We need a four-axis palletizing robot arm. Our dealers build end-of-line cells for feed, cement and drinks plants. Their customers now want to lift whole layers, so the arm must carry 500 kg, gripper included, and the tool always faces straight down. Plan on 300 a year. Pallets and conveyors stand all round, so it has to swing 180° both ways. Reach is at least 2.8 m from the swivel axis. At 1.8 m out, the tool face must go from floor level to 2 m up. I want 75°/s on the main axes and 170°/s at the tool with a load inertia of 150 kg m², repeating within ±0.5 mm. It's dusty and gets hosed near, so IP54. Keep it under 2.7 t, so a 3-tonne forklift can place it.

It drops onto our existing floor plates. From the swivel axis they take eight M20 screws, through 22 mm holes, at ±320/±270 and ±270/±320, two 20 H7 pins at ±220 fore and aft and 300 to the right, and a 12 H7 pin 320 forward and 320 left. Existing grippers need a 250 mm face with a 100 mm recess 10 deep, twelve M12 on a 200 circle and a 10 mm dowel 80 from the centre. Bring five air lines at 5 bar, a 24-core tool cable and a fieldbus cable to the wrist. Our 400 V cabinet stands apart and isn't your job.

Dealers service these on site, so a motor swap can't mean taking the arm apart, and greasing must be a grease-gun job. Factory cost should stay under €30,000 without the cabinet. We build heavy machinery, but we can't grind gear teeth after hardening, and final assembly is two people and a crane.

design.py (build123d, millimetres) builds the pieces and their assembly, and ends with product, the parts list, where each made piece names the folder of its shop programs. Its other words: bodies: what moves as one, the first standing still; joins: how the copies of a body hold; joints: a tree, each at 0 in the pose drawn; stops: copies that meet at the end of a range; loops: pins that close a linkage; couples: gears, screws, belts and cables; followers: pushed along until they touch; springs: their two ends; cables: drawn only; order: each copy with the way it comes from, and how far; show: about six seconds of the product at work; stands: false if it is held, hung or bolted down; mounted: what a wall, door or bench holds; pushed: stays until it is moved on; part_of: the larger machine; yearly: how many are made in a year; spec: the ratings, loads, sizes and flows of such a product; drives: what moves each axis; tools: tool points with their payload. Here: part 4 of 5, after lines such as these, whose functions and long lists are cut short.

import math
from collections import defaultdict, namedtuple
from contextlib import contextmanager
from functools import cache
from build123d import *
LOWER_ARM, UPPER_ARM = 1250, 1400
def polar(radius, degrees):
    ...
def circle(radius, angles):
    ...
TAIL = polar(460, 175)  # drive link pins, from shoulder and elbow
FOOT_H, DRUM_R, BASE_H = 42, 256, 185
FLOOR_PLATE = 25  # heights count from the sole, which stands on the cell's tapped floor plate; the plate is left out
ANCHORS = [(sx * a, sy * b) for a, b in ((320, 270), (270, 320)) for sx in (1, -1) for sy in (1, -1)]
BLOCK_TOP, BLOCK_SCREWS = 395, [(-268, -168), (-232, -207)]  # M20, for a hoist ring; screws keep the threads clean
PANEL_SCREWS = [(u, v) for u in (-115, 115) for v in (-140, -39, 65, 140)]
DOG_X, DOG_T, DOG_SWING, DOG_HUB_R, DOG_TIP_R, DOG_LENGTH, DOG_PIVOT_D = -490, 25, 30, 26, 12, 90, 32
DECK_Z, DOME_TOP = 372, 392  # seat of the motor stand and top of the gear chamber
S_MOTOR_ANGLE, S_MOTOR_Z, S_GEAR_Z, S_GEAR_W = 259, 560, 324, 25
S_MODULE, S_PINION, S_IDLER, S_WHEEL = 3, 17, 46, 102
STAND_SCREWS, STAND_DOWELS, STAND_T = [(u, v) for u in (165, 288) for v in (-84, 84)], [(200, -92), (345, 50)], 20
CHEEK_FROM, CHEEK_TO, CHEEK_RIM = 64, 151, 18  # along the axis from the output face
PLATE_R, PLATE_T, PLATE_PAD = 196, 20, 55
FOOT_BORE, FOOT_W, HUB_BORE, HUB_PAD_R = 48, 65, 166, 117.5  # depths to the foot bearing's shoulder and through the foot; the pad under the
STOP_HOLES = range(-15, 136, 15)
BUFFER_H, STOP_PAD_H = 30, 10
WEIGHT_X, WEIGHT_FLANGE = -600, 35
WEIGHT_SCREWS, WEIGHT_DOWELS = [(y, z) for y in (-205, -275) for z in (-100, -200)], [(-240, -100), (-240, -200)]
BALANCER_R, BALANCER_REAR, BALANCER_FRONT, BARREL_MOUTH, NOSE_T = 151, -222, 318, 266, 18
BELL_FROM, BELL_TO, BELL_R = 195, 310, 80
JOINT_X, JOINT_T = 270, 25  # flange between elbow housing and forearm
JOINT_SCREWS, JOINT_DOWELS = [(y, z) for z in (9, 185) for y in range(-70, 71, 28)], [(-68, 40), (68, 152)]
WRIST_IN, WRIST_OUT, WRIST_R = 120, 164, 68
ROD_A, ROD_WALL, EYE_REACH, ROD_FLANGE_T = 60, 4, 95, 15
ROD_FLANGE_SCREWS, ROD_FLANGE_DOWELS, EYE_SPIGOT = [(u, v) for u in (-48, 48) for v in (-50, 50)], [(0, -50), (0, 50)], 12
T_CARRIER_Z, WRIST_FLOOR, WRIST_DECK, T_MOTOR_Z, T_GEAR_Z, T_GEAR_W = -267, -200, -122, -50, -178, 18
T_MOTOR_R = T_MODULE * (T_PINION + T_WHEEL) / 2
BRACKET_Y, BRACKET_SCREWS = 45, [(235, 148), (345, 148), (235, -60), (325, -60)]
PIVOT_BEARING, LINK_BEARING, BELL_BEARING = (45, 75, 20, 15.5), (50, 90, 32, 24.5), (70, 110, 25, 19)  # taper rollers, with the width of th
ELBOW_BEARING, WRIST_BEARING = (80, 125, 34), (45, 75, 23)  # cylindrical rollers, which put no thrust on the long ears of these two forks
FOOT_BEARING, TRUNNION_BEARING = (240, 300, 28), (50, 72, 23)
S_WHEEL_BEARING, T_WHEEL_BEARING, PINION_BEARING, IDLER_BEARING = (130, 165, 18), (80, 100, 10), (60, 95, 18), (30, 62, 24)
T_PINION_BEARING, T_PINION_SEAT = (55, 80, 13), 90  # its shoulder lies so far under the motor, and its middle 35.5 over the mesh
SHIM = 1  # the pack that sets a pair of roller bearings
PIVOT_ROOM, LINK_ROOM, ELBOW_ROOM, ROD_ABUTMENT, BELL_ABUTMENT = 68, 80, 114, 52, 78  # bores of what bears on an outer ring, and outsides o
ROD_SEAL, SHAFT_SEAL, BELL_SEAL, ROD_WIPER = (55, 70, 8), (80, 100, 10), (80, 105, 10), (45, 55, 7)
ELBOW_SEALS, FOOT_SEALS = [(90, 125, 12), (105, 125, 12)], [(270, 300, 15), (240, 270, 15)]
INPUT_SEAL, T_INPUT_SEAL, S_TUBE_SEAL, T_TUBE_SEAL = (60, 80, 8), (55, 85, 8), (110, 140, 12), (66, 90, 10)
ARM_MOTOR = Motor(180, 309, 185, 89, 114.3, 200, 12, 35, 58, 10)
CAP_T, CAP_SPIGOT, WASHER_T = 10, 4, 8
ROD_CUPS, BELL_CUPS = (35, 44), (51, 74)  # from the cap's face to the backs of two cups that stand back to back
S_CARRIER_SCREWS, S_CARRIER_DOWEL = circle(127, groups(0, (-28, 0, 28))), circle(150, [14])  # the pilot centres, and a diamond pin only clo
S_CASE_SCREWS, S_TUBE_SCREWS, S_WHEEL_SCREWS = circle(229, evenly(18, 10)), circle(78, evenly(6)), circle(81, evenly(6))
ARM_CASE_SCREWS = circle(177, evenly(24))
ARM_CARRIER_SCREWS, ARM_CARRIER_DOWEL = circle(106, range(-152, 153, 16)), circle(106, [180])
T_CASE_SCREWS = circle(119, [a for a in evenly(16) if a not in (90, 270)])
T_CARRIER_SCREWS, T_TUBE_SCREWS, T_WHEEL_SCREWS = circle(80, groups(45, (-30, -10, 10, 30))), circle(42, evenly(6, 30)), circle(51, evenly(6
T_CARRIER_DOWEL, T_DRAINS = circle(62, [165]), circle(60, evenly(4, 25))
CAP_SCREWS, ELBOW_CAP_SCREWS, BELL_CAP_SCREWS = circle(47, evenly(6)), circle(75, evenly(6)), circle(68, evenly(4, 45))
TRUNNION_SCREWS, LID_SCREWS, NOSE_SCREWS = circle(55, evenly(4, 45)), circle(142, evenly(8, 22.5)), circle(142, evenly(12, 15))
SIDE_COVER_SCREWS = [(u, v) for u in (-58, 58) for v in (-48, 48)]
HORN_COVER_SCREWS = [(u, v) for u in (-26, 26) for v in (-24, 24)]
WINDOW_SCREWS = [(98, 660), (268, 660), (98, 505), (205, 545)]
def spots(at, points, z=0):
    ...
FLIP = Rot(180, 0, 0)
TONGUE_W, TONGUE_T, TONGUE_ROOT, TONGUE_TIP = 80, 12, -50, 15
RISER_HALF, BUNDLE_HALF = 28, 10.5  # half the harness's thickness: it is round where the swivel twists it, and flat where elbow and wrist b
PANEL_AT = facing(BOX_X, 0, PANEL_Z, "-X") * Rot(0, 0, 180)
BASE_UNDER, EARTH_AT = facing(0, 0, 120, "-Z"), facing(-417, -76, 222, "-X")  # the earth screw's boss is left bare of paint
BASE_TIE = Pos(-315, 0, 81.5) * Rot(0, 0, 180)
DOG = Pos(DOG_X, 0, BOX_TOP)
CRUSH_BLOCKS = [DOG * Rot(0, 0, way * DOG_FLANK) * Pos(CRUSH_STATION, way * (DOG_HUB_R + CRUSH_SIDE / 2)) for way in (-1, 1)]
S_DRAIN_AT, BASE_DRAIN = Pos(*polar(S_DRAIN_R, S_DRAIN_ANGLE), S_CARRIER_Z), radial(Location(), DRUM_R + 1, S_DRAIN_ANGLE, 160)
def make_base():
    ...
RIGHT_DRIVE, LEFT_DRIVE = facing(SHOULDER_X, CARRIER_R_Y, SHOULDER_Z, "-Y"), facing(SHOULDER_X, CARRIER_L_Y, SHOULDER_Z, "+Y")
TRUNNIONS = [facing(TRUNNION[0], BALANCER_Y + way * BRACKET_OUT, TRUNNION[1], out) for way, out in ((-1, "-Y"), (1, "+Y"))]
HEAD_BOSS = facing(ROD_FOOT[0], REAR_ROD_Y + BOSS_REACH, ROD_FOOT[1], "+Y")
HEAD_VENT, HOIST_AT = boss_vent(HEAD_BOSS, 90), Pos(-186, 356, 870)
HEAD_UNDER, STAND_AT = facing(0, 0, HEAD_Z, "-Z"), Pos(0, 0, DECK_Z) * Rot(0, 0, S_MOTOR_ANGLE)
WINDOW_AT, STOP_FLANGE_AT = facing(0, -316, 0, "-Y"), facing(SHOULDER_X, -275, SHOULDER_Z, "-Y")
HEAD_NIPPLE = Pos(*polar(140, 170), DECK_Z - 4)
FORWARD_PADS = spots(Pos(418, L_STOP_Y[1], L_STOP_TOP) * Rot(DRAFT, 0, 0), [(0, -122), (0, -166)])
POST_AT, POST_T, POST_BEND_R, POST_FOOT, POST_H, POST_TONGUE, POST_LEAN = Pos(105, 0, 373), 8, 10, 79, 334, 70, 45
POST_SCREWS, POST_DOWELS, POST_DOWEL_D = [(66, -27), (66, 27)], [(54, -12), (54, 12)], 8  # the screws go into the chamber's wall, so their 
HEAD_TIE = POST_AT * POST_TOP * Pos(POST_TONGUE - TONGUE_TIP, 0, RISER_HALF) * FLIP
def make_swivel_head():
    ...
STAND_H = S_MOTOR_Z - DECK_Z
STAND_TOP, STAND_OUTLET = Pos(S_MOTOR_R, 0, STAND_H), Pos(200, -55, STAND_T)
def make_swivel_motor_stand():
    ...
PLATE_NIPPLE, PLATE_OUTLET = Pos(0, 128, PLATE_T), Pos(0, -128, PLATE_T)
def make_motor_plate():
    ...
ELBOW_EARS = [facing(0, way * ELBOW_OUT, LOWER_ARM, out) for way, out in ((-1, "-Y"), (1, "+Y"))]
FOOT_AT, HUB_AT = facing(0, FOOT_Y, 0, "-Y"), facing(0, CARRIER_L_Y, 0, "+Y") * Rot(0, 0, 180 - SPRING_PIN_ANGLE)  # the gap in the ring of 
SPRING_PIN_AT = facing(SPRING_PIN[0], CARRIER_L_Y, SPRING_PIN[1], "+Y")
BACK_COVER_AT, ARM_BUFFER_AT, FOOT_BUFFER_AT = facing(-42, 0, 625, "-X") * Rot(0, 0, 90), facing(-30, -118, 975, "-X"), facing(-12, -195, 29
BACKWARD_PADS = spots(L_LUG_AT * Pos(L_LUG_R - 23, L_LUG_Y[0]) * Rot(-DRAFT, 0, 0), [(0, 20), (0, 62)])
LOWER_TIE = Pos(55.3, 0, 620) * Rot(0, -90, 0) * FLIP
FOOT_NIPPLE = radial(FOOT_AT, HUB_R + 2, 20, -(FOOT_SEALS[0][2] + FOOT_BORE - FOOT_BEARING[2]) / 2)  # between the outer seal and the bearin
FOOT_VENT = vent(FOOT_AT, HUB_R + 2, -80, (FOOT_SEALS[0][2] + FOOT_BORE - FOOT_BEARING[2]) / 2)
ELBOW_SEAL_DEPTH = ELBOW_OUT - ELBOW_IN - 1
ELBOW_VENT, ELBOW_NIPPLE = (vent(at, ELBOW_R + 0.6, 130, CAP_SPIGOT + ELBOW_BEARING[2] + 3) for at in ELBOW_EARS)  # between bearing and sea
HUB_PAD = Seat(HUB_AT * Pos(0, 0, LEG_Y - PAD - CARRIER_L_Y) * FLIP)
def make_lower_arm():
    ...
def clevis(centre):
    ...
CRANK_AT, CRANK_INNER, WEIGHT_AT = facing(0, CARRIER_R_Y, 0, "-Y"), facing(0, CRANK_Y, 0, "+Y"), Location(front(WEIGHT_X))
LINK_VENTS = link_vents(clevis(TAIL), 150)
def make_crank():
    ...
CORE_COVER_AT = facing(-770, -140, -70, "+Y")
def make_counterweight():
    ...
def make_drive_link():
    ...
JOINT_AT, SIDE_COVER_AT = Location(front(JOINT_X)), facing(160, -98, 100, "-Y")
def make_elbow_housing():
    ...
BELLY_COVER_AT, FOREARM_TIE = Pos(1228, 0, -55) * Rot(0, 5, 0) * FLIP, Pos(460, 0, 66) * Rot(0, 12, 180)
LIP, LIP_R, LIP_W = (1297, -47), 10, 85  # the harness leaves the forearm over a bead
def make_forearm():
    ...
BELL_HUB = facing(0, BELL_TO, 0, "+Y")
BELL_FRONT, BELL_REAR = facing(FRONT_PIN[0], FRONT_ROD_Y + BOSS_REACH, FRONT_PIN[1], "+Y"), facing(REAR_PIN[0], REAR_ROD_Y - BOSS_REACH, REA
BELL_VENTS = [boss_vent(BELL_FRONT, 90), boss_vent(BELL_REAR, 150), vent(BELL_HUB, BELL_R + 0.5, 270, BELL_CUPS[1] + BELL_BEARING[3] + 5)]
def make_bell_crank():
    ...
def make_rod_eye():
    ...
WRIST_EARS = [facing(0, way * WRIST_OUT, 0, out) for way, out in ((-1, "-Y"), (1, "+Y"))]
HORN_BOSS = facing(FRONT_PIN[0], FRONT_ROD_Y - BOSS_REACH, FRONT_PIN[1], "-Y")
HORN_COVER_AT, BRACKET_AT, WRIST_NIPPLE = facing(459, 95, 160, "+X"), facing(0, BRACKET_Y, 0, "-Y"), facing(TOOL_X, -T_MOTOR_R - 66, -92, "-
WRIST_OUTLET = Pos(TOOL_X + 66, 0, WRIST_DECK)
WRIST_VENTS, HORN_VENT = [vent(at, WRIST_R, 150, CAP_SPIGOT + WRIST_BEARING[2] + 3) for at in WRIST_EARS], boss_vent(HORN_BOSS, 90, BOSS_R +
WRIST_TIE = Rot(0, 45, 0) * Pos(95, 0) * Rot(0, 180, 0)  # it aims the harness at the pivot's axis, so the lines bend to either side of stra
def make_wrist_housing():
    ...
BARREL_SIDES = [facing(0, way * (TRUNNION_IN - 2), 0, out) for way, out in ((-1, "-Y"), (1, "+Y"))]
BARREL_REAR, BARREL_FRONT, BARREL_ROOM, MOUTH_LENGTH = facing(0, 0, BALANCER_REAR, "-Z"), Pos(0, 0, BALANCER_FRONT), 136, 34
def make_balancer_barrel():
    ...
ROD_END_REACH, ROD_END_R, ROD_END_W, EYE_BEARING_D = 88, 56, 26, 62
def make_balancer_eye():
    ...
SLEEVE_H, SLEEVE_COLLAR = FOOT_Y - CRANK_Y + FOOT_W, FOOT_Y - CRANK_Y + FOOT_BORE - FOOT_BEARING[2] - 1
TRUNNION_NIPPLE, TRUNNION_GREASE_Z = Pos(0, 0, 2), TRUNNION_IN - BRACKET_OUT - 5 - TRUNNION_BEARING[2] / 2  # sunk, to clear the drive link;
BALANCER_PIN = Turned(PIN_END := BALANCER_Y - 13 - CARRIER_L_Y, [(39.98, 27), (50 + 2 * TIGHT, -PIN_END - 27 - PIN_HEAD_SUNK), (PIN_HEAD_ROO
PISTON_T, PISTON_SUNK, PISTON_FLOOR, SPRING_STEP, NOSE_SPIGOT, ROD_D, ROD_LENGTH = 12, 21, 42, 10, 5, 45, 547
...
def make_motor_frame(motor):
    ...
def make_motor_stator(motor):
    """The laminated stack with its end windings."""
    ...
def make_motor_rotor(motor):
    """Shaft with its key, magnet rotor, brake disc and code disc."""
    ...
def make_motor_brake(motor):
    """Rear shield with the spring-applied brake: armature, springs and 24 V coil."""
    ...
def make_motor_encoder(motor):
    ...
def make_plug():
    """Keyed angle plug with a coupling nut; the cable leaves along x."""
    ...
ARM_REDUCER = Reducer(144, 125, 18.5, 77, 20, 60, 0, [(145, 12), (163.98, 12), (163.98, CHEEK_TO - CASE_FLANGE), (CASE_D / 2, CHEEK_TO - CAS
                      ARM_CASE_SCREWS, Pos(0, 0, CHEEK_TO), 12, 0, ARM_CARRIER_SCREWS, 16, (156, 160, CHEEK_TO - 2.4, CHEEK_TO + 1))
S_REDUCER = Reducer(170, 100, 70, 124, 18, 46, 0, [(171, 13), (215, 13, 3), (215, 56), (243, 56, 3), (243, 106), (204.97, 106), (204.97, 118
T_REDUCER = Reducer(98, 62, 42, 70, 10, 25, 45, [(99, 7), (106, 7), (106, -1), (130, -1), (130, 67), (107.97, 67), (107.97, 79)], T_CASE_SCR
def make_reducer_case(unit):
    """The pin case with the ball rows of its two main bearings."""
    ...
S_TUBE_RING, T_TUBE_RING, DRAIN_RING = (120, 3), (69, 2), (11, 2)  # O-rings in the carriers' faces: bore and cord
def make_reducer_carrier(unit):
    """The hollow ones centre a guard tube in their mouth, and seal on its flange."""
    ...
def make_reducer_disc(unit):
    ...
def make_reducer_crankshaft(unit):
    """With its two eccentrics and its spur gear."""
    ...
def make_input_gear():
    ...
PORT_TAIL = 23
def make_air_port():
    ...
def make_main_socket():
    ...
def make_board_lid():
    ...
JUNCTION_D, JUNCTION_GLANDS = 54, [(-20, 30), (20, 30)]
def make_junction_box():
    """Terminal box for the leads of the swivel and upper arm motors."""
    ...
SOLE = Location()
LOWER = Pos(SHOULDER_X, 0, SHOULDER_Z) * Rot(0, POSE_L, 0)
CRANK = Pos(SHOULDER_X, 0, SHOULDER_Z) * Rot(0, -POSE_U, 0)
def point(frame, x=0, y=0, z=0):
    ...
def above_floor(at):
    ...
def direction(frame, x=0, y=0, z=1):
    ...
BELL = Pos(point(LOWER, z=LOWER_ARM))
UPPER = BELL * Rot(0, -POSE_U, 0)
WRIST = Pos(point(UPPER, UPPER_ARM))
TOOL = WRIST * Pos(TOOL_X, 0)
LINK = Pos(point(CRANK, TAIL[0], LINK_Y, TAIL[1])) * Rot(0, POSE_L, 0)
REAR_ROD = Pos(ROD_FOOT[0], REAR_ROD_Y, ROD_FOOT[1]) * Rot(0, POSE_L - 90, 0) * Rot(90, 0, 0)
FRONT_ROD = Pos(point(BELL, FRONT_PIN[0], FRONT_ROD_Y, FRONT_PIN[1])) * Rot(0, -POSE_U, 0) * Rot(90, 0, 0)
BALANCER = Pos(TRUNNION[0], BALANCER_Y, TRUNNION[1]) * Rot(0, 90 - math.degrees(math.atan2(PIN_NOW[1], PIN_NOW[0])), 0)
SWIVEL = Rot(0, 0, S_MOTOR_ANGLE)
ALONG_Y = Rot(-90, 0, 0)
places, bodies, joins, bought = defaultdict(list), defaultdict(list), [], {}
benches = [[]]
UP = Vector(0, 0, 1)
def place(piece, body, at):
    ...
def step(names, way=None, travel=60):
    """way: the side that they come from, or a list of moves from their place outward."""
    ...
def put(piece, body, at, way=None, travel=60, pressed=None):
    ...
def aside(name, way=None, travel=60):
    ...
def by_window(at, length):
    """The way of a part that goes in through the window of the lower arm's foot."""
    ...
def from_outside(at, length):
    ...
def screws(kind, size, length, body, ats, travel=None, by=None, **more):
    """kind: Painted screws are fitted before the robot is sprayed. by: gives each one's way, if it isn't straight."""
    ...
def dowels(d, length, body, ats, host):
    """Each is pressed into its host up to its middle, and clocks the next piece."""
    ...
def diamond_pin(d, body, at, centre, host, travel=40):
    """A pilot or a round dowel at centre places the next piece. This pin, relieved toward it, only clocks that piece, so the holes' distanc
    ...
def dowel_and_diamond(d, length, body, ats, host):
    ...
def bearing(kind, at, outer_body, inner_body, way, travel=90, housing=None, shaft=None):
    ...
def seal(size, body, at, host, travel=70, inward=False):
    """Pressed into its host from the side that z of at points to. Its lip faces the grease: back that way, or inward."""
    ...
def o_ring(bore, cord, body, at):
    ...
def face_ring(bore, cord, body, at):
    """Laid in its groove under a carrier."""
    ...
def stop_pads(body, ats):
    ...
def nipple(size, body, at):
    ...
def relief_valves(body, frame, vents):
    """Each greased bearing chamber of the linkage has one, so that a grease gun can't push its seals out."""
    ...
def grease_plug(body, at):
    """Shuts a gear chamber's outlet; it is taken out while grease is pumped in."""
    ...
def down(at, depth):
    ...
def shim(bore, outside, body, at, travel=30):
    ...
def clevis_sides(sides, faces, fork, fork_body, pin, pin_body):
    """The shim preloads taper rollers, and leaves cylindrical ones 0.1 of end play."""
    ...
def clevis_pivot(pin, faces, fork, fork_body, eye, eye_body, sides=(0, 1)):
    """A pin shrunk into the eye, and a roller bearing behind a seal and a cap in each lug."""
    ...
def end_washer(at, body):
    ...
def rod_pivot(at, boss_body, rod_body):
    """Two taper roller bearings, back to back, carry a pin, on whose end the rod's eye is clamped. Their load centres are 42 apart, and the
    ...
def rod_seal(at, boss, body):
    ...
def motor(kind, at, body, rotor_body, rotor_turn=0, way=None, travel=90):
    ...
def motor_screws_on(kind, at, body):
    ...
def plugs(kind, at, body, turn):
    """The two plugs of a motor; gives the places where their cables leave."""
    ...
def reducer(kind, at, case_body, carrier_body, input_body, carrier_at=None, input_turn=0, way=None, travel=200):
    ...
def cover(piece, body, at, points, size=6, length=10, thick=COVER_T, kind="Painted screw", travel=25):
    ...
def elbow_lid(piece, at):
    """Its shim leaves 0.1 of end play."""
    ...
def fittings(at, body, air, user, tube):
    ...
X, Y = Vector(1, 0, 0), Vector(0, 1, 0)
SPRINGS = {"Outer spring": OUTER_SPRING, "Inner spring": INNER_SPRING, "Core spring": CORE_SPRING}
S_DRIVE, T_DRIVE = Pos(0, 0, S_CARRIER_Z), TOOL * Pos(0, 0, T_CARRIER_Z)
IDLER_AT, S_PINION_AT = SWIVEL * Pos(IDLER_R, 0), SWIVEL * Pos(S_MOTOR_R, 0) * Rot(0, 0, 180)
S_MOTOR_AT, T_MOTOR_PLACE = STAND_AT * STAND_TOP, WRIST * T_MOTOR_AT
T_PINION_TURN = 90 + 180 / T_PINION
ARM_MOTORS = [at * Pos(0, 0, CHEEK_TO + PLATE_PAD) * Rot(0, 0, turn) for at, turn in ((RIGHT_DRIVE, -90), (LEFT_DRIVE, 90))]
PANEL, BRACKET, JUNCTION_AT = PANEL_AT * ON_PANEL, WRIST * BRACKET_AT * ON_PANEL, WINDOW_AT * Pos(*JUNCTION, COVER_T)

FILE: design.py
with aside("swivel unit", UP, 400):
    HEAD_1 = put("Swivel head", "head", SOLE)
    seal(S_TUBE_SEAL, "head", Pos(0, 0, 389) * FLIP, HEAD_1, 140)
    bearing("Swivel gear", Pos(0, 0, 355), "head", "swivel centre gear", -UP, 120, housing=HEAD_1)
    with aside("swivel reducer", -UP, 160):
        reducer("Swivel", S_DRIVE, "head", "base", "swivel centre gear", input_turn=S_MOTOR_ANGLE)
        o_ring(420, 4, "head", S_DRIVE * Pos(0, 0, 104.8))
        face_ring(*S_TUBE_RING, "base", S_DRIVE)
        face_ring(*DRAIN_RING, "base", S_DRAIN_AT)
        put("Swivel centre gear", "swivel centre gear", SWIVEL, UP, 80)
        screws("Screw", 8, 25, "swivel centre gear", spots(SWIVEL, S_WHEEL_SCREWS, S_GEAR_Z + 15))
    screws("Painted screw", 12, 70, "head", spots(S_DRIVE * S_REDUCER.case_face, S_CASE_SCREWS))
    put("Swivel guard tube", "base", SOLE, -UP, 260)
    screws("Screw", 6, 20, "base", spots(down(S_DRIVE, 8) * FLIP, S_TUBE_SCREWS))
    with aside("base", -UP, 220):
        BASE_1 = put("Base", "base", SOLE)
        diamond_pin(20, "base", *spots(S_DRIVE, S_CARRIER_DOWEL), S_DRIVE, BASE_1)
        put("Drain plug", "base", down(BASE_DRAIN, 1), direction(BASE_DRAIN), 25)
    screws("Screw", 20, 85, "base", spots(BASE_UNDER, S_CARRIER_SCREWS, -4))
for at in spots(Pos(0, 0, FOOT_H), ANCHORS):
    put("Anchor washer", "base", at, UP, 20)
screws("Anchor screw", 20, 70, "base", spots(Pos(0, 0, FOOT_H + 3), ANCHORS), by=from_outside, hosted=True)  # threaded through the whole floor plate

dowel_and_diamond(10, 30, "head", spots(STAND_AT, STAND_DOWELS), HEAD_1)
with aside("motor stand", [UP * 70, direction(SWIVEL, 400, 0, 0)]):
    STAND_1 = put("Swivel motor stand", "head", STAND_AT)
    bearing("Pinion", S_PINION_AT * Pos(0, 0, DECK_Z + 4), "head", "swivel rotor", -UP, 50, housing=STAND_1)
    seal(INPUT_SEAL, "head", down(S_MOTOR_AT, 24), STAND_1, inward=True)
    with aside("idler", -UP):
        IDLER_1 = put("Idler gear", "idler", IDLER_AT * Rot(0, 0, 180 / S_IDLER))
        bearing("Idler", IDLER_AT * Pos(0, 0, S_GEAR_Z), "idler", "head", -UP, 50, IDLER_1)
        put("Idler pin", "head", IDLER_AT, -UP, 90)
        put("Idler sleeve", "head", IDLER_AT, UP)
    end_washer(IDLER_AT * Pos(0, 0, DECK_Z + STAND_T + 6), "head")
    grease_plug("head", STAND_AT * STAND_OUTLET)
screws("Painted screw", 12, 40, "head", spots(STAND_AT, STAND_SCREWS, STAND_T), travel=STAND_H + 40)
nipple(10, "head", HEAD_NIPPLE)
dowels(POST_DOWEL_D, 20, "head", spots(POST_AT, POST_DOWELS), HEAD_1)
POST_1 = put("Harness post", "head", POST_AT, UP, 900)
screws("Screw", 8, 25, "head", spots(POST_AT, POST_SCREWS, POST_T), by=lambda at, length: [UP * (length + 5), X * 60, UP * 900])  # in under its tongue
screws("Painted screw", 20, 25, "head", spots(Pos(0, 0, BLOCK_TOP), BLOCK_SCREWS))
stop_pads("head", FORWARD_PADS)

with aside("arm foot", UP, 900):
    LOWER_1 = put("Lower arm", "lower arm", LOWER)
    diamond_pin(20, "lower arm", *spots(LOWER * HUB_AT, ARM_CARRIER_DOWEL), LOWER * HUB_AT, LOWER_1, 90)
    seal(FOOT_SEALS[1], "lower arm", down(LOWER * FOOT_AT, FOOT_W), LOWER_1, 90)
    bearing("Foot", down(LOWER * FOOT_AT, FOOT_BORE), "lower arm", "crank", -Y, 70, housing=LOWER_1)
    seal(FOOT_SEALS[0], "lower arm", down(LOWER * FOOT_AT, FOOT_SEALS[0][2]), LOWER_1, inward=True)
    nipple(6, "lower arm", LOWER * FOOT_NIPPLE)
    relief_valves("lower arm", LOWER, [FOOT_VENT, ELBOW_VENT])
    stop_pads("lower arm", [LOWER * at for at in (FOOT_BUFFER_AT, *BACKWARD_PADS)])
    put("Crank sleeve", "crank", CRANK * CRANK_INNER, -Y, 90)
    CRANK_1 = put("Crank", "crank", CRANK, -Y, 250)
    diamond_pin(20, "crank", *spots(CRANK * CRANK_AT, ARM_CARRIER_DOWEL), CRANK * CRANK_AT, CRANK_1, 90)
    relief_valves("crank", CRANK, LINK_VENTS)
    clevis_sides([1], [CRANK * at for at in clevis(TAIL)], CRANK_1, "crank", "Link pin-1", "drive link")  # the balancer hides this side later
    with aside("balancer", direction(BALANCER, 0, 0, -1), 350):
        BARREL_1 = put("Balancer barrel", "balancer", BALANCER)
        BUSH_AT, ROD_END_AT = BALANCER * Pos(0, 0, BALANCER_FRONT + NOSE_T), BALANCER * Pos(0, 0, BALANCER_SPAN)
        with aside("balancer nose", direction(BALANCER), 90):
            NOSE_1 = put("Balancer nose", "balancer", BALANCER * BARREL_FRONT)
            BUSH_1 = put("Balancer bush", "balancer", BUSH_AT, direction(BALANCER), 90, NOSE_1)
            put("Rod wiper", "balancer", down(BUSH_AT, ROD_WIPER[2] - BUSH_FLANGE_T), direction(BALANCER), 20, BUSH_1)
            nipple(6, "balancer", BUSH_AT * BUSH_NIPPLE)
        screws("Painted screw", 8, 35, "balancer", spots(BALANCER * BARREL_FRONT, NOSE_SCREWS, NOSE_T))  # their preload is five times the springs' push
        with aside("balancer rod", direction(BALANCER), 600):  # rod and eye are drawn together on the bench with 600 N m, three times the springs' pull
            put("Balancer rod", "balancer rod", BALANCER * Pos(0, 0, PISTON_Z + PISTON_FLOOR))
            put("Eye stud", "balancer rod", down(ROD_END_AT, ROD_END_REACH - 27), direction(BALANCER), 50)
            EYE_1 = put("Balancer eye", "balancer rod", ROD_END_AT, direction(BALANCER), 50)
            step([ring := place("Eye bearing ring", "balancer rod", ROD_END_AT * ALONG_Y), place("Eye bearing ball", "lower arm", ROD_END_AT * ALONG_Y)], Y, 40)
            joins.append([ring, EYE_1, "press"])
        put("Spring guide", "balancer rod", BALANCER * Pos(0, 0, PISTON_Z + PISTON_FLOOR + 8), -direction(BALANCER), 450)
        for piece, spring in SPRINGS.items():
            put(piece, "balancer", BALANCER * Pos(0, 0, seated(spring)[0]), -direction(BALANCER), 570)
        put("Balancer piston", "balancer rod", BALANCER * Pos(0, 0, PISTON_Z), -direction(BALANCER), 200)
        screws("Screw", 20, 50, "balancer rod", [BALANCER * Pos(0, 0, PISTON_Z + PISTON_SUNK) * FLIP], travel=200)
        cover("Balancer lid", "balancer", BALANCER * BARREL_REAR, LID_SCREWS, 8, 25, LID_T)
        put("Breather", "balancer", down(BALANCER * BARREL_REAR, -LID_H), -direction(BALANCER), 25)
        for at in BARREL_SIDES:
            bearing("Trunnion", down(BALANCER * at, 3 + TRUNNION_BEARING[2]), "balancer", "head", direction(BALANCER * at), 50, housing=BARREL_1)
            put("Thrust washer", "balancer", down(BALANCER * at, 3), direction(BALANCER * at), 20)
    put("Balancer pin", "lower arm", LOWER * SPRING_PIN_AT, Y, 150, LOWER_1)
    end_washer(down(LOWER * SPRING_PIN_AT, 1 - PIN_END) * FLIP, "lower arm")
for at in TRUNNIONS:
    cover("Trunnion pin", "head", at, TRUNNION_SCREWS, 10, 25, 5, travel=100)
    nipple(10, "head", at * TRUNNION_NIPPLE)
for at, link, rotor, carrier_at, motor_at in zip((RIGHT_DRIVE, LEFT_DRIVE), ("crank", "lower arm"), ("upper arm rotor", "lower arm rotor"), (CRANK * CRANK_AT, LOWER * HUB_AT), ARM_MOTORS):
    out, plate_at = direction(at), at * Pos(0, 0, CHEEK_TO)
    reducer("Arm", at, "head", link, rotor, carrier_at, -90 if link == "crank" else 90, out)
    o_ring(312, 3, "head", at * Pos(0, 0, CHEEK_TO - 0.9))
    plate = put("Motor plate", "head", plate_at, out, 90)
    screws("Painted screw", 12, 80, "head", spots(plate_at, ARM_CASE_SCREWS, PLATE_T - 7))
    seal(INPUT_SEAL, "head", plate_at * Pos(0, 0, PLATE_PAD - 30), plate, inward=True)
    nipple(10, "head", plate_at * PLATE_NIPPLE)
    grease_plug("head", plate_at * PLATE_OUTLET)
    motor("Arm", motor_at, "head", rotor, way=out)
    motor_screws_on("Arm", motor_at, "head")
    screw = place("Screw M12x50", rotor, down(at, 8 - ARM_REDUCER.height) * FLIP)
    step([screw], [-out * 325, X * 400])
    put("End cover", link, down(carrier_at, -9) * FLIP, [-out * 200, X * 400], pressed=f"Arm reducer carrier-{len(places['Motor plate'])}")
# The output screws stand inside the foot, and a torque wrench reaches them through its window and its open back.
screws("Screw", 16, 130, "crank", spots(CRANK * CRANK_INNER, ARM_CARRIER_SCREWS, SLEEVE_H), by=by_window)
screws("Screw", 16, 60, "lower arm", spots(LOWER * HUB_PAD.at, ARM_CARRIER_SCREWS), by=by_window)
step([place("Stop hole plug", "head", down(at, 2)) for at in spots(STOP_FLANGE_AT, circle(231, STOP_HOLES))], -Y, 50)

ELBOW_1 = put("Elbow housing", "upper arm", UPPER, direction(UPPER), 300)
relief_valves("upper arm", UPPER, LINK_VENTS)
put("Harness roller", "harness roller", BELL * ALONG_Y, direction(LOWER, -1, 0, 0), 200)
SHAFT_1 = put("Elbow shaft", "upper arm", BELL * ALONG_Y, Y, 380, ELBOW_1)
for at, size in zip((LOWER * ear for ear in ELBOW_EARS), ELBOW_SEALS):
    seal(size, "lower arm", down(at, ELBOW_SEAL_DEPTH), LOWER_1, 200)
    bearing("Elbow", down(at, CAP_SPIGOT) * FLIP, "lower arm", "upper arm", direction(at), 190, shaft=SHAFT_1)
elbow_lid("Elbow seal ring", LOWER * ELBOW_EARS[1])
nipple(6, "lower arm", LOWER * ELBOW_NIPPLE)
seal(SHAFT_SEAL, "lower arm", LOWER * ELBOW_EARS[1] * Pos(0, 0, 2), "Elbow seal ring-1", 150)
with aside("bell crank", Y, 250):
    BELL_1 = put("Bell crank", "bell crank", BELL)
    seal(BELL_SEAL, "bell crank", down(BELL * BELL_HUB, BELL_TO - BELL_FROM - 2), BELL_1, 140)
    rod_seal(BELL * BELL_FRONT, BELL_1, "bell crank")
    rod_seal(BELL * BELL_REAR, BELL_1, "bell crank")
    relief_valves("bell crank", BELL, BELL_VENTS)
bearing("Bell", down(BELL * BELL_HUB, BELL_CUPS[1]) * FLIP, "bell crank", "upper arm", Y, 130, shaft=SHAFT_1)  # back to back, for the rods' tilting moment
put("Bell spacer", "upper arm", down(BELL * BELL_HUB, BELL_CUPS[1]), Y, 100)
put("Bell cup spacer", "bell crank", down(BELL * BELL_HUB, BELL_CUPS[1]), Y, 100)
shim(BELL_BEARING[0], BELL_ABUTMENT, "upper arm", down(BELL * BELL_HUB, BELL_CUPS[0] + SHIM), 70)
bearing("Bell", down(BELL * BELL_HUB, BELL_CUPS[0]), "bell crank", "upper arm", Y, 80, shaft=SHAFT_1)
put("Bell washer", "upper arm", down(BELL * BELL_HUB, 26), Y, 50)
screws("Screw", 16, 35, "upper arm", [down(BELL * BELL_HUB, 16)])
cover("Bell cap", "bell crank", BELL * BELL_HUB, BELL_CAP_SCREWS, 8, 16, 4, travel=50)
nipple(6, "bell crank", BELL * BELL_HUB * Pos(30, 0, 12))
elbow_lid("Elbow cap", LOWER * ELBOW_EARS[0])  # until now an anvil has backed this end of the shaft
nipple(6, "lower arm", LOWER * ELBOW_EARS[0] * Pos(0, 0, 12))

LINK_1 = put("Drive link", "drive link", LINK, direction(UPPER, -1, 0, 0.1), 500)
clevis_pivot("Link pin", [CRANK * at for at in clevis(TAIL)], CRANK_1, "crank", LINK_1, "drive link", sides=[0])
clevis_pivot("Link pin", [UPPER * at for at in clevis(TAIL)], ELBOW_1, "upper arm", LINK_1, "drive link")
dowel_and_diamond(10, 30, "upper arm", spots(UPPER * JOINT_AT, JOINT_DOWELS), ELBOW_1)
FOREARM_1 = put("Forearm", "upper arm", UPPER, direction(UPPER, 1, 0, 0), 200)
screws("Painted screw", 12, 45, "upper arm", spots(UPPER * JOINT_AT, JOINT_SCREWS, JOINT_T))
dowel_and_diamond(12, 30, "crank", [at * FLIP for at in spots(CRANK * WEIGHT_AT, WEIGHT_DOWELS)], CRANK_1)
with aside("counterweight", direction(CRANK, -1, 0, 0), 400):
    put("Counterweight", "crank", CRANK)
    cover("Access cover", "crank", CRANK * CORE_COVER_AT, SIDE_COVER_SCREWS)
screws("Screw", 20, 70, "crank", spots(CRANK * WEIGHT_AT, WEIGHT_SCREWS, WEIGHT_FLANGE))
with aside("swivel motor", [UP * 250, direction(SWIVEL, 400, 0, 0)]):
    motor("Swivel", S_MOTOR_AT, "head", "swivel rotor", 180)
    put("Swivel pinion", "swivel rotor", S_PINION_AT, -UP, 80)
    screws("Screw", 12, 190, "swivel rotor", [S_PINION_AT * Pos(0, 0, S_PINION_BLANK.z0 + 13) * FLIP])
motor_screws_on("Swivel", S_MOTOR_AT, "head")

joins.append([put("Edge guard", "upper arm", UPPER * Pos(LIP[0], -LIP_W / 2, LIP[1]) * ALONG_Y, [direction(UPPER, 25, 0, 30), direction(UPPER, 200, 0, 0)]), FOREARM_1, "glue"])
with aside("wrist", X, 300):
    WRIST_1 = put("Wrist housing", "wrist", WRIST)
    seal(T_TUBE_SEAL, "wrist", TOOL * Pos(0, 0, -129) * FLIP, WRIST_1, 110)
    bearing("Wrist pinion", down(T_MOTOR_PLACE, T_PINION_SEAT), "wrist", "wrist rotor", UP, 130, housing=WRIST_1)
    seal(T_INPUT_SEAL, "wrist", down(T_MOTOR_PLACE, 22), WRIST_1, inward=True)
    rod_seal(WRIST * HORN_BOSS, WRIST_1, "wrist")
    relief_valves("wrist", WRIST, [*WRIST_VENTS, HORN_VENT])
    grease_plug("wrist", WRIST * WRIST_OUTLET)
    bearing("Wrist gear", TOOL * Pos(0, 0, -152), "wrist", "wrist centre gear", -UP, 90, housing=WRIST_1)
    with aside("wrist reducer", -UP, 120):
        reducer("Wrist", T_DRIVE, "wrist", "flange", "wrist centre gear", input_turn=-90)
        o_ring(211, 3, "wrist", T_DRIVE * Pos(0, 0, 72.1))
        face_ring(*T_TUBE_RING, "flange", T_DRIVE)
        step([place("Flange drain plug", "flange", at * FLIP) for at in spots(T_DRIVE, T_DRAINS)], -UP, 20)
        put("Wrist centre gear", "wrist centre gear", TOOL * Rot(0, 0, -90), UP)
        screws("Screw", 6, 25, "wrist centre gear", spots(TOOL * Rot(0, 0, -90), T_WHEEL_SCREWS, T_GEAR_Z + T_GEAR_W))
    screws("Screw", 10, 80, "wrist", spots(T_DRIVE * T_REDUCER.case_face, T_CASE_SCREWS, -T_REDUCER.sunk))
    put("Flange centre tube", "flange", TOOL, -UP, 180)
    screws("Screw", 5, 16, "flange", spots(down(T_DRIVE, 6) * FLIP, T_TUBE_SCREWS))
    with aside("tool flange", -UP):
        FLANGE_1 = put("Tool flange", "flange", TOOL)
        diamond_pin(8, "flange", *spots(T_DRIVE, T_CARRIER_DOWEL), T_DRIVE, FLANGE_1)
    screws("Screw", 10, 35, "flange", spots(TOOL * TOOL_FACE, mirrored(T_CARRIER_SCREWS), -14))
    with aside("wrist bracket", -Y):
        put("Wrist bracket", "wrist", WRIST * BRACKET_AT)
        for at in spots(BRACKET, BRACKET_LEADS):
            put("Cable bush", "wrist", at, direction(at), 12, "Wrist bracket-1")
        fittings(BRACKET, "wrist", BRACKET_AIR, BRACKET_USER, BRACKET_TUBE)
    screws("Bright screw", 6, 16, "wrist", spots(BRACKET, BRACKET_SCREWS))
    with aside("wrist motor", UP, 250):
        motor("Wrist", T_MOTOR_PLACE, "wrist", "wrist rotor", T_PINION_TURN)
        T_PINION_AT = TOOL * Pos(0, -T_MOTOR_R) * Rot(0, 0, T_PINION_TURN)
        put("Wrist pinion", "wrist rotor", T_PINION_AT, -UP, 80)
        screws("Screw", 8, 80, "wrist rotor", [T_PINION_AT * Pos(0, 0, T_PINION_BLANK.z0 + 9) * FLIP])
    motor_screws_on("Wrist", T_MOTOR_PLACE, "wrist")
    nipple(10, "wrist", WRIST * WRIST_NIPPLE)
    cover("Horn cover", "wrist", WRIST * HORN_COVER_AT, HORN_COVER_SCREWS, 5, 10)
WRIST_PINS = [put("Wrist pin", "upper arm", down(WRIST * at, WRIST_OUT), direction(at), 150, FOREARM_1) for at in WRIST_EARS]
for k, pin in enumerate(WRIST_PINS):
    clevis_sides([k], [WRIST * at for at in WRIST_EARS], WRIST_1, "wrist", pin, "upper arm")

rod_seal(HEAD_BOSS, HEAD_1, "head")
relief_valves("head", SOLE, [HEAD_VENT])

with aside("rear rod", direction(REAR_ROD, 0, -1, 0), 300):
    tube = put("Rear rod tube", "rear rod", REAR_ROD * Pos(EYE_REACH, 0))
    for at in (REAR_ROD, REAR_ROD * Pos(LOWER_ARM, 0) * Rot(0, 0, 180)):
        joins.append([put("Rod eye", "rear rod", at, direction(at, -1, 0, 0)), tube, "weld"])  # MAG, all round
rod_pivot(HEAD_BOSS, "head", "rear rod")
rod_pivot(BELL * BELL_REAR, "bell crank", "rear rod")
ROD_MIDDLE = FRONT_ROD * Pos(UPPER_ARM / 2, 0) * Rot(0, 90, 0) * Rot(0, 0, 90)
with aside("front rod", direction(FRONT_ROD, 0, 1, 0), 300):
    SPACER_1 = put("Levelling spacer", "front rod", down(ROD_MIDDLE, ROD_FLANGE_T / 2))
    dowels(10, 40, "front rod", spots(ROD_MIDDLE, ROD_FLANGE_DOWELS), SPACER_1)
    for half, at, flange_at in (("rear half", FRONT_ROD, down(ROD_MIDDLE, 1.5 * ROD_FLANGE_T)), ("front half", FRONT_ROD * Pos(UPPER_ARM, 0) * Rot(0, 0, 180), down(ROD_MIDDLE, -ROD_FLANGE_T / 2))):
        with aside(half, direction(at, -1, 0, 0)):
            tube = put("Front rod tube", "front rod", at * Pos(EYE_REACH, 0))
            joins.append([put("Rod eye", "front rod", at, direction(at, -1, 0, 0)), tube, "weld"])
            joins.append([put("Rod flange", "front rod", flange_at, direction(at, 1, 0, 0)), tube, "weld"])
    screws("Painted screw", 12, 60, "front rod", spots(ROD_MIDDLE, ROD_FLANGE_SCREWS, 1.5 * ROD_FLANGE_T))
    step([place("Nut M12", "front rod", at * FLIP) for at in spots(ROD_MIDDLE, ROD_FLANGE_SCREWS, -1.5 * ROD_FLANGE_T)], -direction(ROD_MIDDLE), 30)
rod_pivot(BELL * BELL_FRONT, "bell crank", "front rod")
rod_pivot(WRIST * HORN_BOSS, "wrist", "front rod")

for piece, body, at, host in (("Riser tie", "base", BASE_TIE, BASE_1), ("Post tie", "head", HEAD_TIE, POST_1), ("Arm tie", "lower arm", LOWER * LOWER_TIE, LOWER_1),
                              ("Arm tie", "upper arm", UPPER * FOREARM_TIE, FOREARM_1), ("Arm tie", "wrist", WRIST * WRIST_TIE, WRIST_1)):
    bought[piece] = {"bought": "cable tie 9 x 360", "finish": "black plastic", "material": "PA6", "grams": 5, "flexible": True}
    benches[-1].append({"put": [tie := place(piece, body, at)], "in_place": "tied"})
    joins.append([tie, host, "tie"])
put("Earth lug", "base", EARTH_AT, -X, 20)
screws("Bright screw", 6, 10, "base", [down(EARTH_AT, -1)])
with aside("connector plate", -X, 80):
    put("Connector plate", "base", PANEL_AT)
    fittings(PANEL, "base", PANEL_AIR, PANEL_USER, PANEL_TUBE)
    cover("Main socket", "base", PANEL * Pos(*PANEL_MAIN), MAIN_SCREWS, 4, 10, 4, "Bright screw", 40)
    put("Board bush", "base", PANEL * Pos(*PANEL_BOX), -X, 12, "Connector plate-1")
    step([place("Board spacer", "base", at) for at in spots(PANEL * Pos(*PANEL_BOX), BOARD_SCREWS)], -X, 20)
    cover("Encoder board", "base", PANEL * Pos(*PANEL_BOX, 6), BOARD_SCREWS, 3, 12, BOARD_T, "Bright screw")
    cover("Board lid", "base", PANEL * Pos(*PANEL_BOX), BOX_SCREWS, 4, 30, 26, "Bright screw", 50)
screws("Painted screw", 6, 16, "base", spots(PANEL, PANEL_SCREWS))
with aside("junction box", -Y, 200):
    put("Window cover", "head", WINDOW_AT)
    put("Junction box", "head", JUNCTION_AT, -Y, 30)
    screws("Bright screw", 5, 10, "head", [at * FLIP for at in spots(JUNCTION_AT, JUNCTION_SCREWS, -COVER_T)])
    for u, v, size in INLETS:
        put(f"Gland M{size}", "head", JUNCTION_AT * Pos(u, v, -COVER_T) * FLIP, Y, 20)
screws("Screw", 6, 10, "head", spots(WINDOW_AT, WINDOW_SCREWS, COVER_T))
U_PLUGS, L_PLUGS = plugs("Arm", ARM_MOTORS[0], "head", -90), plugs("Arm", ARM_MOTORS[1], "head", 90)
S_PLUGS, T_PLUGS = plugs("Swivel", S_MOTOR_AT, "head", 90), plugs("Wrist", T_MOTOR_PLACE, "wrist", 90)
for body, at in (("lower arm", LOWER * BACK_COVER_AT), ("upper arm", UPPER * SIDE_COVER_AT), ("upper arm", UPPER * BELLY_COVER_AT)):
    cover("Access cover", body, at, SIDE_COVER_SCREWS)
put("Buffer", "lower arm", LOWER * ARM_BUFFER_AT, direction(LOWER * ARM_BUFFER_AT), 25)
put("Stop dog", "stop dog", DOG, UP, 40)
put("Dog pivot screw", "base", DOG, UP, 60)
DOG_STOPS = [put("Crush block", "base", at, UP, 40) for at in CRUSH_BLOCKS]
screws("Bright screw", 8, 40, "base", [down(at, -DOG_T) for at in CRUSH_BLOCKS])


# ================================================================ harness
def route(*corners, radius=80):
    """Stations (body, point, heading, across) along corners (body, point), which are rounded."""
    stations, across = [], None
    headings = [(b[1] - a[1]).normalized() for a, b in zip(corners, corners[1:])]
    for k, (body, p) in enumerate(corners):
        come, go = headings[max(k - 1, 0)], headings[min(k, len(headings) - 1)]
        turn = math.radians(come.get_angle(go))
        room = min((p - corners[j][1]).length * (0.98 if j in (0, len(corners) - 1) else 0.49) for j in (k - 1, k + 1) if 0 <= j < len(corners))
        reach = min(radius * math.tan(turn / 2), room)
        arc = [(p - come * reach, come), (p + go * reach, go)] if turn > 0.01 else [(p, go)]
        if turn > 0.9:
            arc.insert(1, (p + (go - come).normalized() * reach * math.tan(turn / 4), (come + go).normalized()))
        for q, heading in arc:
            across = (across or Y) - heading * (across or Y).dot(heading)
            across = across.normalized() if across.length > 1e-6 else X
            stations.append((body, q, heading, across))
    return stations


def laid(body, frame, *marks):
    """Stations of a free bow in the plane of the arms, from marks (x, z, heading in degrees from x toward z)."""
    return [(body, point(frame, x, 0, z), direction(frame * Rot(0, -degrees, 0), 1, 0, 0), Y) for x, z, degrees in marks]


def beside(stations, slot):
    """One line of a bundle: slot is its offset across it, and in the plane of the arms."""
    return [(body, p + across * slot[0] + heading.cross(across) * slot[1], heading, across) for body, p, heading, across in stations]


def cable(d, finish, *parts):
    return {"d": d, "finish": finish, "through": [[body, [round(c, 1) for c in above_floor(p)], [round(c, 3) for c in heading]] for part in parts for body, p, heading, _ in part]}


def on(body, frame, *points):
    return [(body, point(frame, *p)) for p in points]


def onward(station, length):
    return station[0], station[1] + station[2] * length


# Cables and hoses are robot grade, in PUR, for 7.5 diameters of radius in motion and 360 degrees of twist a metre; the tube is corrugated PA12, for 5 diameters
POWER_D, SIGNAL_D, TRUNK_D, WRIST_POWER_D, USER_D, AIR_D, TUBE_D = 14, 8, 10, 11, 12, 10, 16
# Nothing holds the riser between the base's tie and the post's: it hangs in a loop in the base, and stands free in the guard tube and above it
LOOP_Z, LOOP_R, KNEE_R, RETURN_R = 50, 130, 250, 85
KNEE = point(HEAD_TIE, -HEAD_TIE.position.X / math.sin(math.radians(POST_LEAN)))
RISER = [*laid("base", BASE_TIE, (TONGUE_TIP, 0, 180), (-5, 0, 180)), *route(*on("base", Pos(0, 0, LOOP_Z), (-2 * LOOP_R, 0, 0), (0, 0, 0), (0, 0, 2 * LOOP_R)), radius=LOOP_R)[1:-1],
         *route(*on("head", SOLE, (0, 0, DOME_TOP), KNEE, point(HEAD_TIE, TONGUE_TIP)), radius=KNEE_R)[1:]]
RETURN = laid("head", HEAD_TIE * Pos(TONGUE_TIP, 0, RETURN_R), *((*polar(RETURN_R, a - 90), a) for a in (50, 100, 150)))  # the head's own six lines turn down again, and lie still
# From tie to tie the harness makes one free bow: through the shoulder, before the elbow shaft, and between the wrist pins
ARM_RUN = [*laid("lower arm", LOWER, (-34, 22, 26), (78, 121, 59), (114, 267, 91), (88, 416, 105)), *laid("lower arm", LOWER * LOWER_TIE, (TONGUE_ROOT, 0, 0), (0, 0, 0)),
           *laid("lower arm", LOWER, (30, 789, 105), (-8, 1008, 90)), *laid("upper arm", UPPER, (60, -10, 80), (98, 93, 53), (192, 146, 7), (300, 128, -21)),
           *laid("upper arm", UPPER * FOREARM_TIE, (TONGUE_TIP, 0, 180), (TONGUE_ROOT, 0, 180)),
           *laid("upper arm", UPPER, (695, 36, 0), (1100, 70, 0), (1238, 58, -11)), *laid("wrist", WRIST * WRIST_TIE, (TONGUE_TIP, 0, 180), (-5, 0, 180))]


# The encoder cables and the trunk come up through the board; their stripped cores, which go on to its plugs, aren't drawn
BOARD_LEADS = dict(zip(("T", "U", "L", "trunk", "S"), ((*p, 12) for p in shifted(PANEL_BOX, circle(7.3, (0, 68, 136, 214, 292))))))
MAIN_LEADS = {name: (PANEL_MAIN[0] + u, PANEL_MAIN[1] + v, -15) for name, u, v in (("U", 0, 28), ("L", 0, 14), ("T", 0, 0), ("trunk", 0, -14), ("S", 0, -28), ("earth", 14, 35))}


def from_panel(terminal, slot, d):
    """From the back of a connector, down the box and up the swivel's centre."""
    riser, start = beside(RISER, slot), point(PANEL, *terminal)
    lane = riser[0][1]
    corners = [start, start + X * (3.3 * d), Vector(-445, (start.Y + lane.Y) / 2, lane.Z), lane - X * 52] if start.Z > 150 else [start, start + X * 45, lane - X * 50]
    return route(*(("base", p) for p in [*corners, lane - X * 5]), radius=4 * d)[:-1] + riser


def to_bracket(run, centre, d, end):
    """From the wrist pivot, behind the bracket, to one of its fittings."""
    return route(run[-1][:2], onward(run[-1], 5 * d), *on("wrist", WRIST, (175, 104, centre[1]), (centre[0], 108, centre[1])), ("wrist", end), radius=3.4 * d)[1:]


def to_plug(plug, corners, d):
    return route(*corners, *on("head", plug, (60, 0, 0), (0, 0, 0)), radius=4 * d)


TRUNK_ENDS = [point(PANEL, *leads["trunk"]) for leads in (MAIN_LEADS, BOARD_LEADS)]
EARTH_ENDS = point(PANEL, *MAIN_LEADS["earth"]), point(EARTH_AT, 0, 24, 3.8)
cables = [cable(TRUNK_D, "black rubber", route(*(("base", p) for p in (TRUNK_ENDS[0], *(Vector(-465, p.Y, p.Z) for p in TRUNK_ENDS), TRUNK_ENDS[1])), radius=4 * TRUNK_D)),
          cable(5, "green plastic", route(*(("base", p) for p in (EARTH_ENDS[0], Vector(*tuple(EARTH_ENDS[1])[:2], EARTH_ENDS[0].Z), EARTH_ENDS[1])), radius=25))]
# Each line has a slot in the round riser, and from the post on one in the flat bundle, where the three thickest lie alone and the others in pairs
AIR_SLOTS = [((22, 4), (35, -5.5)), ((17, 13), (35, 5.5)), ((-4, 0), (-8, -5.5)), ((-4, 22), (-8, 5.5)), ((-14, 16), (-21, 5.5))]
ARM_LINES = [((-2, 11), (5, 0), WRIST_POWER_D, "black rubber", MAIN_LEADS["T"], BRACKET_LEADS[0], T_PLUGS[0].position),
             ((-11, 6), (-21, -5.5), SIGNAL_D, "black rubber", BOARD_LEADS["T"], BRACKET_LEADS[1], T_PLUGS[1].position),
             ((9, 1), (20, -2.5), TUBE_D, "black plastic", (*PANEL_TUBE, -15), BRACKET_TUBE, point(BRACKET, *BRACKET_TUBE, -14)),
             ((-21, 5), (-34, 0), USER_D, "black rubber", (*PANEL_USER, -15), BRACKET_USER, point(BRACKET, *BRACKET_USER, -14)),
             *((*slots, AIR_D, "black plastic", (*start, -PORT_TAIL), port, point(BRACKET, *port, -PORT_TAIL)) for slots, port, start in zip(AIR_SLOTS, BRACKET_AIR, PANEL_AIR))]
for slot, flat_slot, d, finish, start, centre, end in ARM_LINES:
    run = beside(ARM_RUN, flat_slot)
    cables.append(cable(d, finish, from_panel(start, slot, d), run, to_bracket(run, centre, d, end)))
for slot, d, goal, drop in (((-18, -9), POWER_D, "U", 80), ((-6, -9), SIGNAL_D, "U", 100), ((-3, -20), POWER_D, "S", 115), ((3, -10), SIGNAL_D, "S", 130), ((16, -13), POWER_D, "L", 90), ((8, -21), SIGNAL_D, "L", 115)):
    k = d == SIGNAL_D
    riser = from_panel((BOARD_LEADS if k else MAIN_LEADS)[goal], slot, d) + beside(RETURN, slot)
    fall = [onward(riser[-1], 2), onward(riser[-1], drop)]
    if goal == "L":
        cables.append(cable(d, "black rubber", riser, to_plug(L_PLUGS[k], fall + on("head", SOLE, (92 + 24 * k, 200, 588), (92 + 24 * k, 410, 588), (100 - 15 * k, 480 + 90 * k, 700)), d)[1:]))
        continue
    terminal = JUNCTION_INLETS[goal][k][:2]
    cables.append(cable(d, "black rubber", riser, route(*fall, *on("head", JUNCTION_AT, (*terminal, -170), (*terminal, GLAND_THREAD)), radius=5 * d)[1:]))
    u, z = JUNCTION_GLANDS[k]
    lead = on("head", JUNCTION_AT, (u, 70, z), (u, 120, z), (-50 - 8 * k, 165, 110 + 90 * k)) if goal == "U" else on("head", JUNCTION_AT, (u, -78, z), (u, -165 - 20 * k, z), (-60, -175 - 20 * k, 110 + 25 * k), (-70, -20, 135 + 25 * k))
    cables.append(cable(d, "black rubber", to_plug((U_PLUGS if goal == "U" else S_PLUGS)[k], lead, d)))


def placed(piece, shape):
    return [shape.moved(Pos(0, 0, FLOOR_PLATE) * at) for at in places[piece]]


if __name__ == "__main__":
    assembly = Compound(children=[
        *placed("Base", make_base()),  # Base
        *placed("Swivel head", make_swivel_head()),  # Swivel head
        *placed("Swivel motor stand", make_swivel_motor_stand()),  # Swivel motor stand
        *placed("Motor plate", make_motor_plate()),  # Motor plate
        *placed("Lower arm", make_lower_arm()),  # Lower arm
        *placed("Crank", make_crank()),  # Crank
        *placed("Drive link", make_drive_link()),  # Drive link
        *placed("Elbow housing", make_elbow_housing()),  # Elbow housing
        *placed("Forearm", make_forearm()),  # Forearm
        *placed("Bell crank", make_bell_crank()),  # Bell crank
        *placed("Balancer barrel", make_balancer_barrel()),  # Balancer barrel
        *placed("Counterweight", make_counterweight()),  # Counterweight
        *placed("Wrist housing", make_wrist_housing()),  # Wrist housing
        *placed("Rod eye", make_rod_eye()),  # Rod eye
        *placed("Balancer eye", make_balancer_eye()),  # Balancer eye
        *placed("Rear rod tube", make_rear_rod_tube()),  # Rear rod tube
        *placed("Front rod tube", make_front_rod_tube()),  # Front rod tube
        *placed("Link pin", make_link_pin()),  # Link pin
        *placed("Wrist pin", make_wrist_pin()),  # Wrist pin
        *placed("Rod pin", make_rod_pin()),  # Rod pin
        *placed("Elbow shaft", make_elbow_shaft()),  # Elbow shaft
        *placed("Balancer pin", make_balancer_pin()),  # Balancer pin
        *placed("Idler pin", make_idler_pin()),  # Idler pin
        *placed("Trunnion pin", make_trunnion_pin()),  # Trunnion pin
        *placed("Swivel centre gear", make_swivel_centre_gear()),  # Swivel centre gear
        *placed("Idler gear", make_idler_gear()),  # Idler gear
        *placed("Swivel pinion", make_swivel_pinion()),  # Swivel pinion
        *placed("Wrist centre gear", make_wrist_centre_gear()),  # Wrist centre gear
        *placed("Wrist pinion", make_wrist_pinion()),  # Wrist pinion
        *placed("Pivot cap", make_pivot_cap()),  # Pivot cap
        *placed("Link cap", make_link_cap()),  # Link cap
        *placed("Rod cap", make_rod_cap()),  # Rod cap
        *placed("End washer", make_end_washer()),  # End washer
        *placed("Elbow cap", make_elbow_cap()),  # Elbow cap
        *placed("Elbow seal ring", make_elbow_seal_ring()),  # Elbow seal ring
        *placed("Bell cap", make_bell_cap()),  # Bell cap
        *placed("Balancer lid", make_balancer_lid()),  # Balancer lid
        *placed("Balancer nose", make_balancer_nose()),  # Balancer nose
        *placed("Tool flange", make_tool_flange()),  # Tool flange
        *placed("Bell spacer", make_bell_spacer()),  # Bell spacer
        *placed("Bell cup spacer", make_bell_cup_spacer()),  # Bell cup spacer
        *placed("Bell washer", make_bell_washer()),  # Bell washer
        *placed("Rod spacer", make_rod_spacer()),  # Rod spacer
        *placed("Rod cup spacer", make_rod_cup_spacer()),  # Rod cup spacer
        *placed("Rod washer", make_rod_washer()),  # Rod washer
        *placed("Idler sleeve", make_idler_sleeve()),  # Idler sleeve
        *placed("Crank sleeve", make_crank_sleeve()),  # Crank sleeve
        *placed("Balancer piston", make_balancer_piston()),  # Balancer piston
        *placed("Swivel guard tube", make_swivel_guard_tube()),  # Swivel guard tube
        *placed("Flange centre tube", make_flange_centre_tube()),  # Flange centre tube
        *placed("Balancer rod", make_balancer_rod()),  # Balancer rod
        *placed("Balancer bush", make_balancer_bush()),  # Balancer bush
        *placed("Outer spring", make_outer_spring()),  # Outer spring
        *placed("Inner spring", make_inner_spring()),  # Inner spring
        *placed("Core spring", make_core_spring()),  # Core spring
        *placed("Spring guide", make_spring_guide()),  # Spring guide
        *placed("Harness roller", make_harness_roller()),  # Harness roller
        *placed("Connector plate", make_connector_plate()),  # Connector plate
        *placed("Access cover", make_access_cover()),  # Access cover
        *placed("Horn cover", make_horn_cover()),  # Horn cover
        *placed("Rod flange", make_rod_flange()),  # Rod flange
        *placed("Levelling spacer", make_rod_flange()),  # Levelling spacer
        *placed("Window cover", make_window_cover()),  # Window cover
        *placed("Wrist bracket", make_wrist_bracket()),  # Wrist bracket
        *placed("Harness post", make_harness_post()),  # Harness post
        *placed("Stop dog", make_stop_dog()),  # Stop dog
        *placed("Crush block", make_crush_block()),  # Crush block
        *placed("Encoder board", make_encoder_board()),  # Encoder board
        *placed("Air port", make_air_port()),  # Air port
        *placed("Anchor screw M20x70", make_cap_screw(20, 70)),  # Anchor screw M20x70
        *placed("Anchor washer", make_ring(21, 37, 3)),  # Anchor washer
        *placed("Arm motor bearing", make_ring(*motor_bearing(ARM_MOTOR))),  # Arm motor bearing
        *placed("Arm motor brake", make_motor_brake(ARM_MOTOR)),  # Arm motor brake
        *placed("Arm motor encoder", make_motor_encoder(ARM_MOTOR)),  # Arm motor encoder
        *placed("Arm motor frame", make_motor_frame(ARM_MOTOR)),  # Arm motor frame
        *placed("Arm motor rotor", make_motor_rotor(ARM_MOTOR)),  # Arm motor rotor
        *placed("Arm motor stator", make_motor_stator(ARM_MOTOR)),  # Arm motor stator
        *placed("Arm reducer carrier", make_reducer_carrier(ARM_REDUCER)),  # Arm reducer carrier
        *placed("Arm reducer case", make_reducer_case(ARM_REDUCER)),  # Arm reducer case
        *placed("Arm reducer crankshaft", make_reducer_crankshaft(ARM_REDUCER)),  # Arm reducer crankshaft
        *placed("Arm reducer disc", make_reducer_disc(ARM_REDUCER)),  # Arm reducer disc
        *placed("Arm reducer input", make_input_gear()),  # Arm reducer input
        *placed("Arm tie", make_cable_tie(BUNDLE_HALF)),  # Arm tie
        *placed("Bell bearing inner ring", make_cone(*BELL_BEARING)),  # Bell bearing inner ring
        *placed("Bell bearing outer ring", make_cup(*BELL_BEARING)),  # Bell bearing outer ring
        *placed("Board bush", make_cable_bush(30)),  # Board bush
        *placed("Board lid", make_board_lid()),  # Board lid
        *placed("Board spacer", make_ring(3.2, 6, 6)),  # Board spacer
        *placed("Breather", make_breather()),  # Breather
        *placed("Bright screw M12x40", make_cap_screw(12, 40)),  # Bright screw M12x40
        *placed("Bright screw M3x12", make_cap_screw(3, 12)),  # Bright screw M3x12
        *placed("Bright screw M4x10", make_cap_screw(4, 10)),  # Bright screw M4x10
        *placed("Bright screw M4x30", make_cap_screw(4, 30)),  # Bright screw M4x30
        *placed("Bright screw M5x10", make_cap_screw(5, 10)),  # Bright screw M5x10
        *placed("Bright screw M6x10", make_cap_screw(6, 10)),  # Bright screw M6x10
        *placed("Bright screw M6x16", make_cap_screw(6, 16)),  # Bright screw M6x16
        *placed("Bright screw M8x30", make_cap_screw(8, 30)),  # Bright screw M8x30
        *placed("Bright screw M8x40", make_cap_screw(8, 40)),  # Bright screw M8x40
        *placed("Buffer", make_buffer(BUFFER_H)),  # Buffer
        *placed("Stop pad", make_buffer(STOP_PAD_H)),  # Stop pad
        *placed("Cable bush", make_cable_bush(18)),  # Cable bush
        *placed("Diamond pin", make_diamond_pin(20)),  # Diamond pin
        *placed("Diamond pin 12x10", make_diamond_pin(12)),  # Diamond pin 12x10
        *placed("Diamond pin 10x10", make_diamond_pin(10)),  # Diamond pin 10x10
        *placed("Diamond pin 8x10", make_diamond_pin(8)),  # Diamond pin 8x10
        *placed("Dog pivot screw", make_shoulder_screw()),  # Dog pivot screw

        *placed("Dowel 10x30", make_dowel(10, 30)),  # Dowel 10x30
        *placed("Dowel 10x40", make_dowel(10, 40)),  # Dowel 10x40
        *placed("Dowel 12x30", make_dowel(12, 30)),  # Dowel 12x30
        *placed("Dowel 8x20", make_dowel(POST_DOWEL_D, 20)),  # Dowel 8x20
        *placed("Drain plug", make_set_screw(12, 12)),  # Drain plug
        *placed("Earth lug", make_earth_lug()),  # Earth lug
        *placed("Edge guard", make_edge_guard()),  # Edge guard
        *placed("Elbow bearing inner ring", make_roller_row(*ELBOW_BEARING)),  # Elbow bearing inner ring
        *placed("Elbow bearing outer ring", make_roller_race(*ELBOW_BEARING)),  # Elbow bearing outer ring
        *placed("End cover", make_end_cover()),  # End cover
        *placed("Eye bearing ball", make_eye_bearing_ball()),  # Eye bearing ball
        *placed("Eye bearing ring", make_eye_bearing_ring()),  # Eye bearing ring
        *placed("Eye stud", make_stud(24, 60)),  # Eye stud
        *placed("Flange drain plug", make_set_screw(8, 10)),  # Flange drain plug
        *placed("Foot bearing inner ring", make_inner_ring(*FOOT_BEARING)),  # Foot bearing inner ring
        *placed("Foot bearing outer ring", make_outer_ring(*FOOT_BEARING)),  # Foot bearing outer ring
        *placed("Gland M16", make_gland(16, 20, SIGNAL_D)),  # Gland M16
        *placed("Gland M20", make_gland(20, 24, POWER_D)),  # Gland M20
        *placed("Grease nipple M10", make_nipple(10)),  # Grease nipple M10
        *placed("Grease nipple M6", make_nipple(6)),  # Grease nipple M6
        *placed("Grease plug", make_set_screw(10, 12)),  # Grease plug
        *placed("Idler bearing inner ring", make_inner_ring(*IDLER_BEARING)),  # Idler bearing inner ring
        *placed("Idler bearing outer ring", make_outer_ring(*IDLER_BEARING)),  # Idler bearing outer ring
        *placed("Junction box", make_junction_box()),  # Junction box
        *placed("Link bearing inner ring", make_cone(*LINK_BEARING)),  # Link bearing inner ring
        *placed("Link bearing outer ring", make_cup(*LINK_BEARING)),  # Link bearing outer ring
        *placed("Lip seal 105x125x12", make_seal(105, 125, 12)),  # Lip seal 105x125x12
        *placed("Lip seal 110x140x12", make_seal(110, 140, 12)),  # Lip seal 110x140x12
        *placed("Lip seal 240x270x15", make_seal(240, 270, 15)),  # Lip seal 240x270x15
        *placed("Lip seal 270x300x15", make_seal(270, 300, 15)),  # Lip seal 270x300x15
        *placed("Lip seal 55x70x8", make_seal(55, 70, 8)),  # Lip seal 55x70x8
        *placed("Lip seal 55x85x8", make_seal(55, 85, 8)),  # Lip seal 55x85x8
        *placed("Lip seal 60x80x8", make_seal(60, 80, 8)),  # Lip seal 60x80x8
        *placed("Lip seal 60x90x8", make_seal(60, 90, 8)),  # Lip seal 60x90x8
        *placed("Lip seal 62x75x10", make_seal(62, 75, 10)),  # Lip seal 62x75x10
        *placed("Lip seal 66x90x10", make_seal(66, 90, 10)),  # Lip seal 66x90x10
        *placed("Lip seal 70x90x8", make_seal(70, 90, 8)),  # Lip seal 70x90x8
        *placed("Lip seal 80x100x10", make_seal(80, 100, 10)),  # Lip seal 80x100x10
        *placed("Lip seal 80x105x10", make_seal(80, 105, 10)),  # Lip seal 80x105x10
        *placed("Lip seal 90x125x12", make_seal(90, 125, 12)),  # Lip seal 90x125x12
        *placed("Main socket", make_main_socket()),  # Main socket
        *placed("Motor plug", make_plug()),  # Motor plug
        *placed("Nut M12", make_nut(12, 18, 10.8)),  # Nut M12
        *placed("O-ring 11x2", make_o_ring(11, 2)),  # O-ring 11x2
        *placed("O-ring 120x3", make_o_ring(120, 3)),  # O-ring 120x3
        *placed("O-ring 211x3", make_o_ring(211, 3)),  # O-ring 211x3
        *placed("O-ring 312x3", make_o_ring(312, 3)),  # O-ring 312x3
        *placed("O-ring 420x4", make_o_ring(420, 4)),  # O-ring 420x4
        *placed("O-ring 69x2", make_o_ring(69, 2)),  # O-ring 69x2
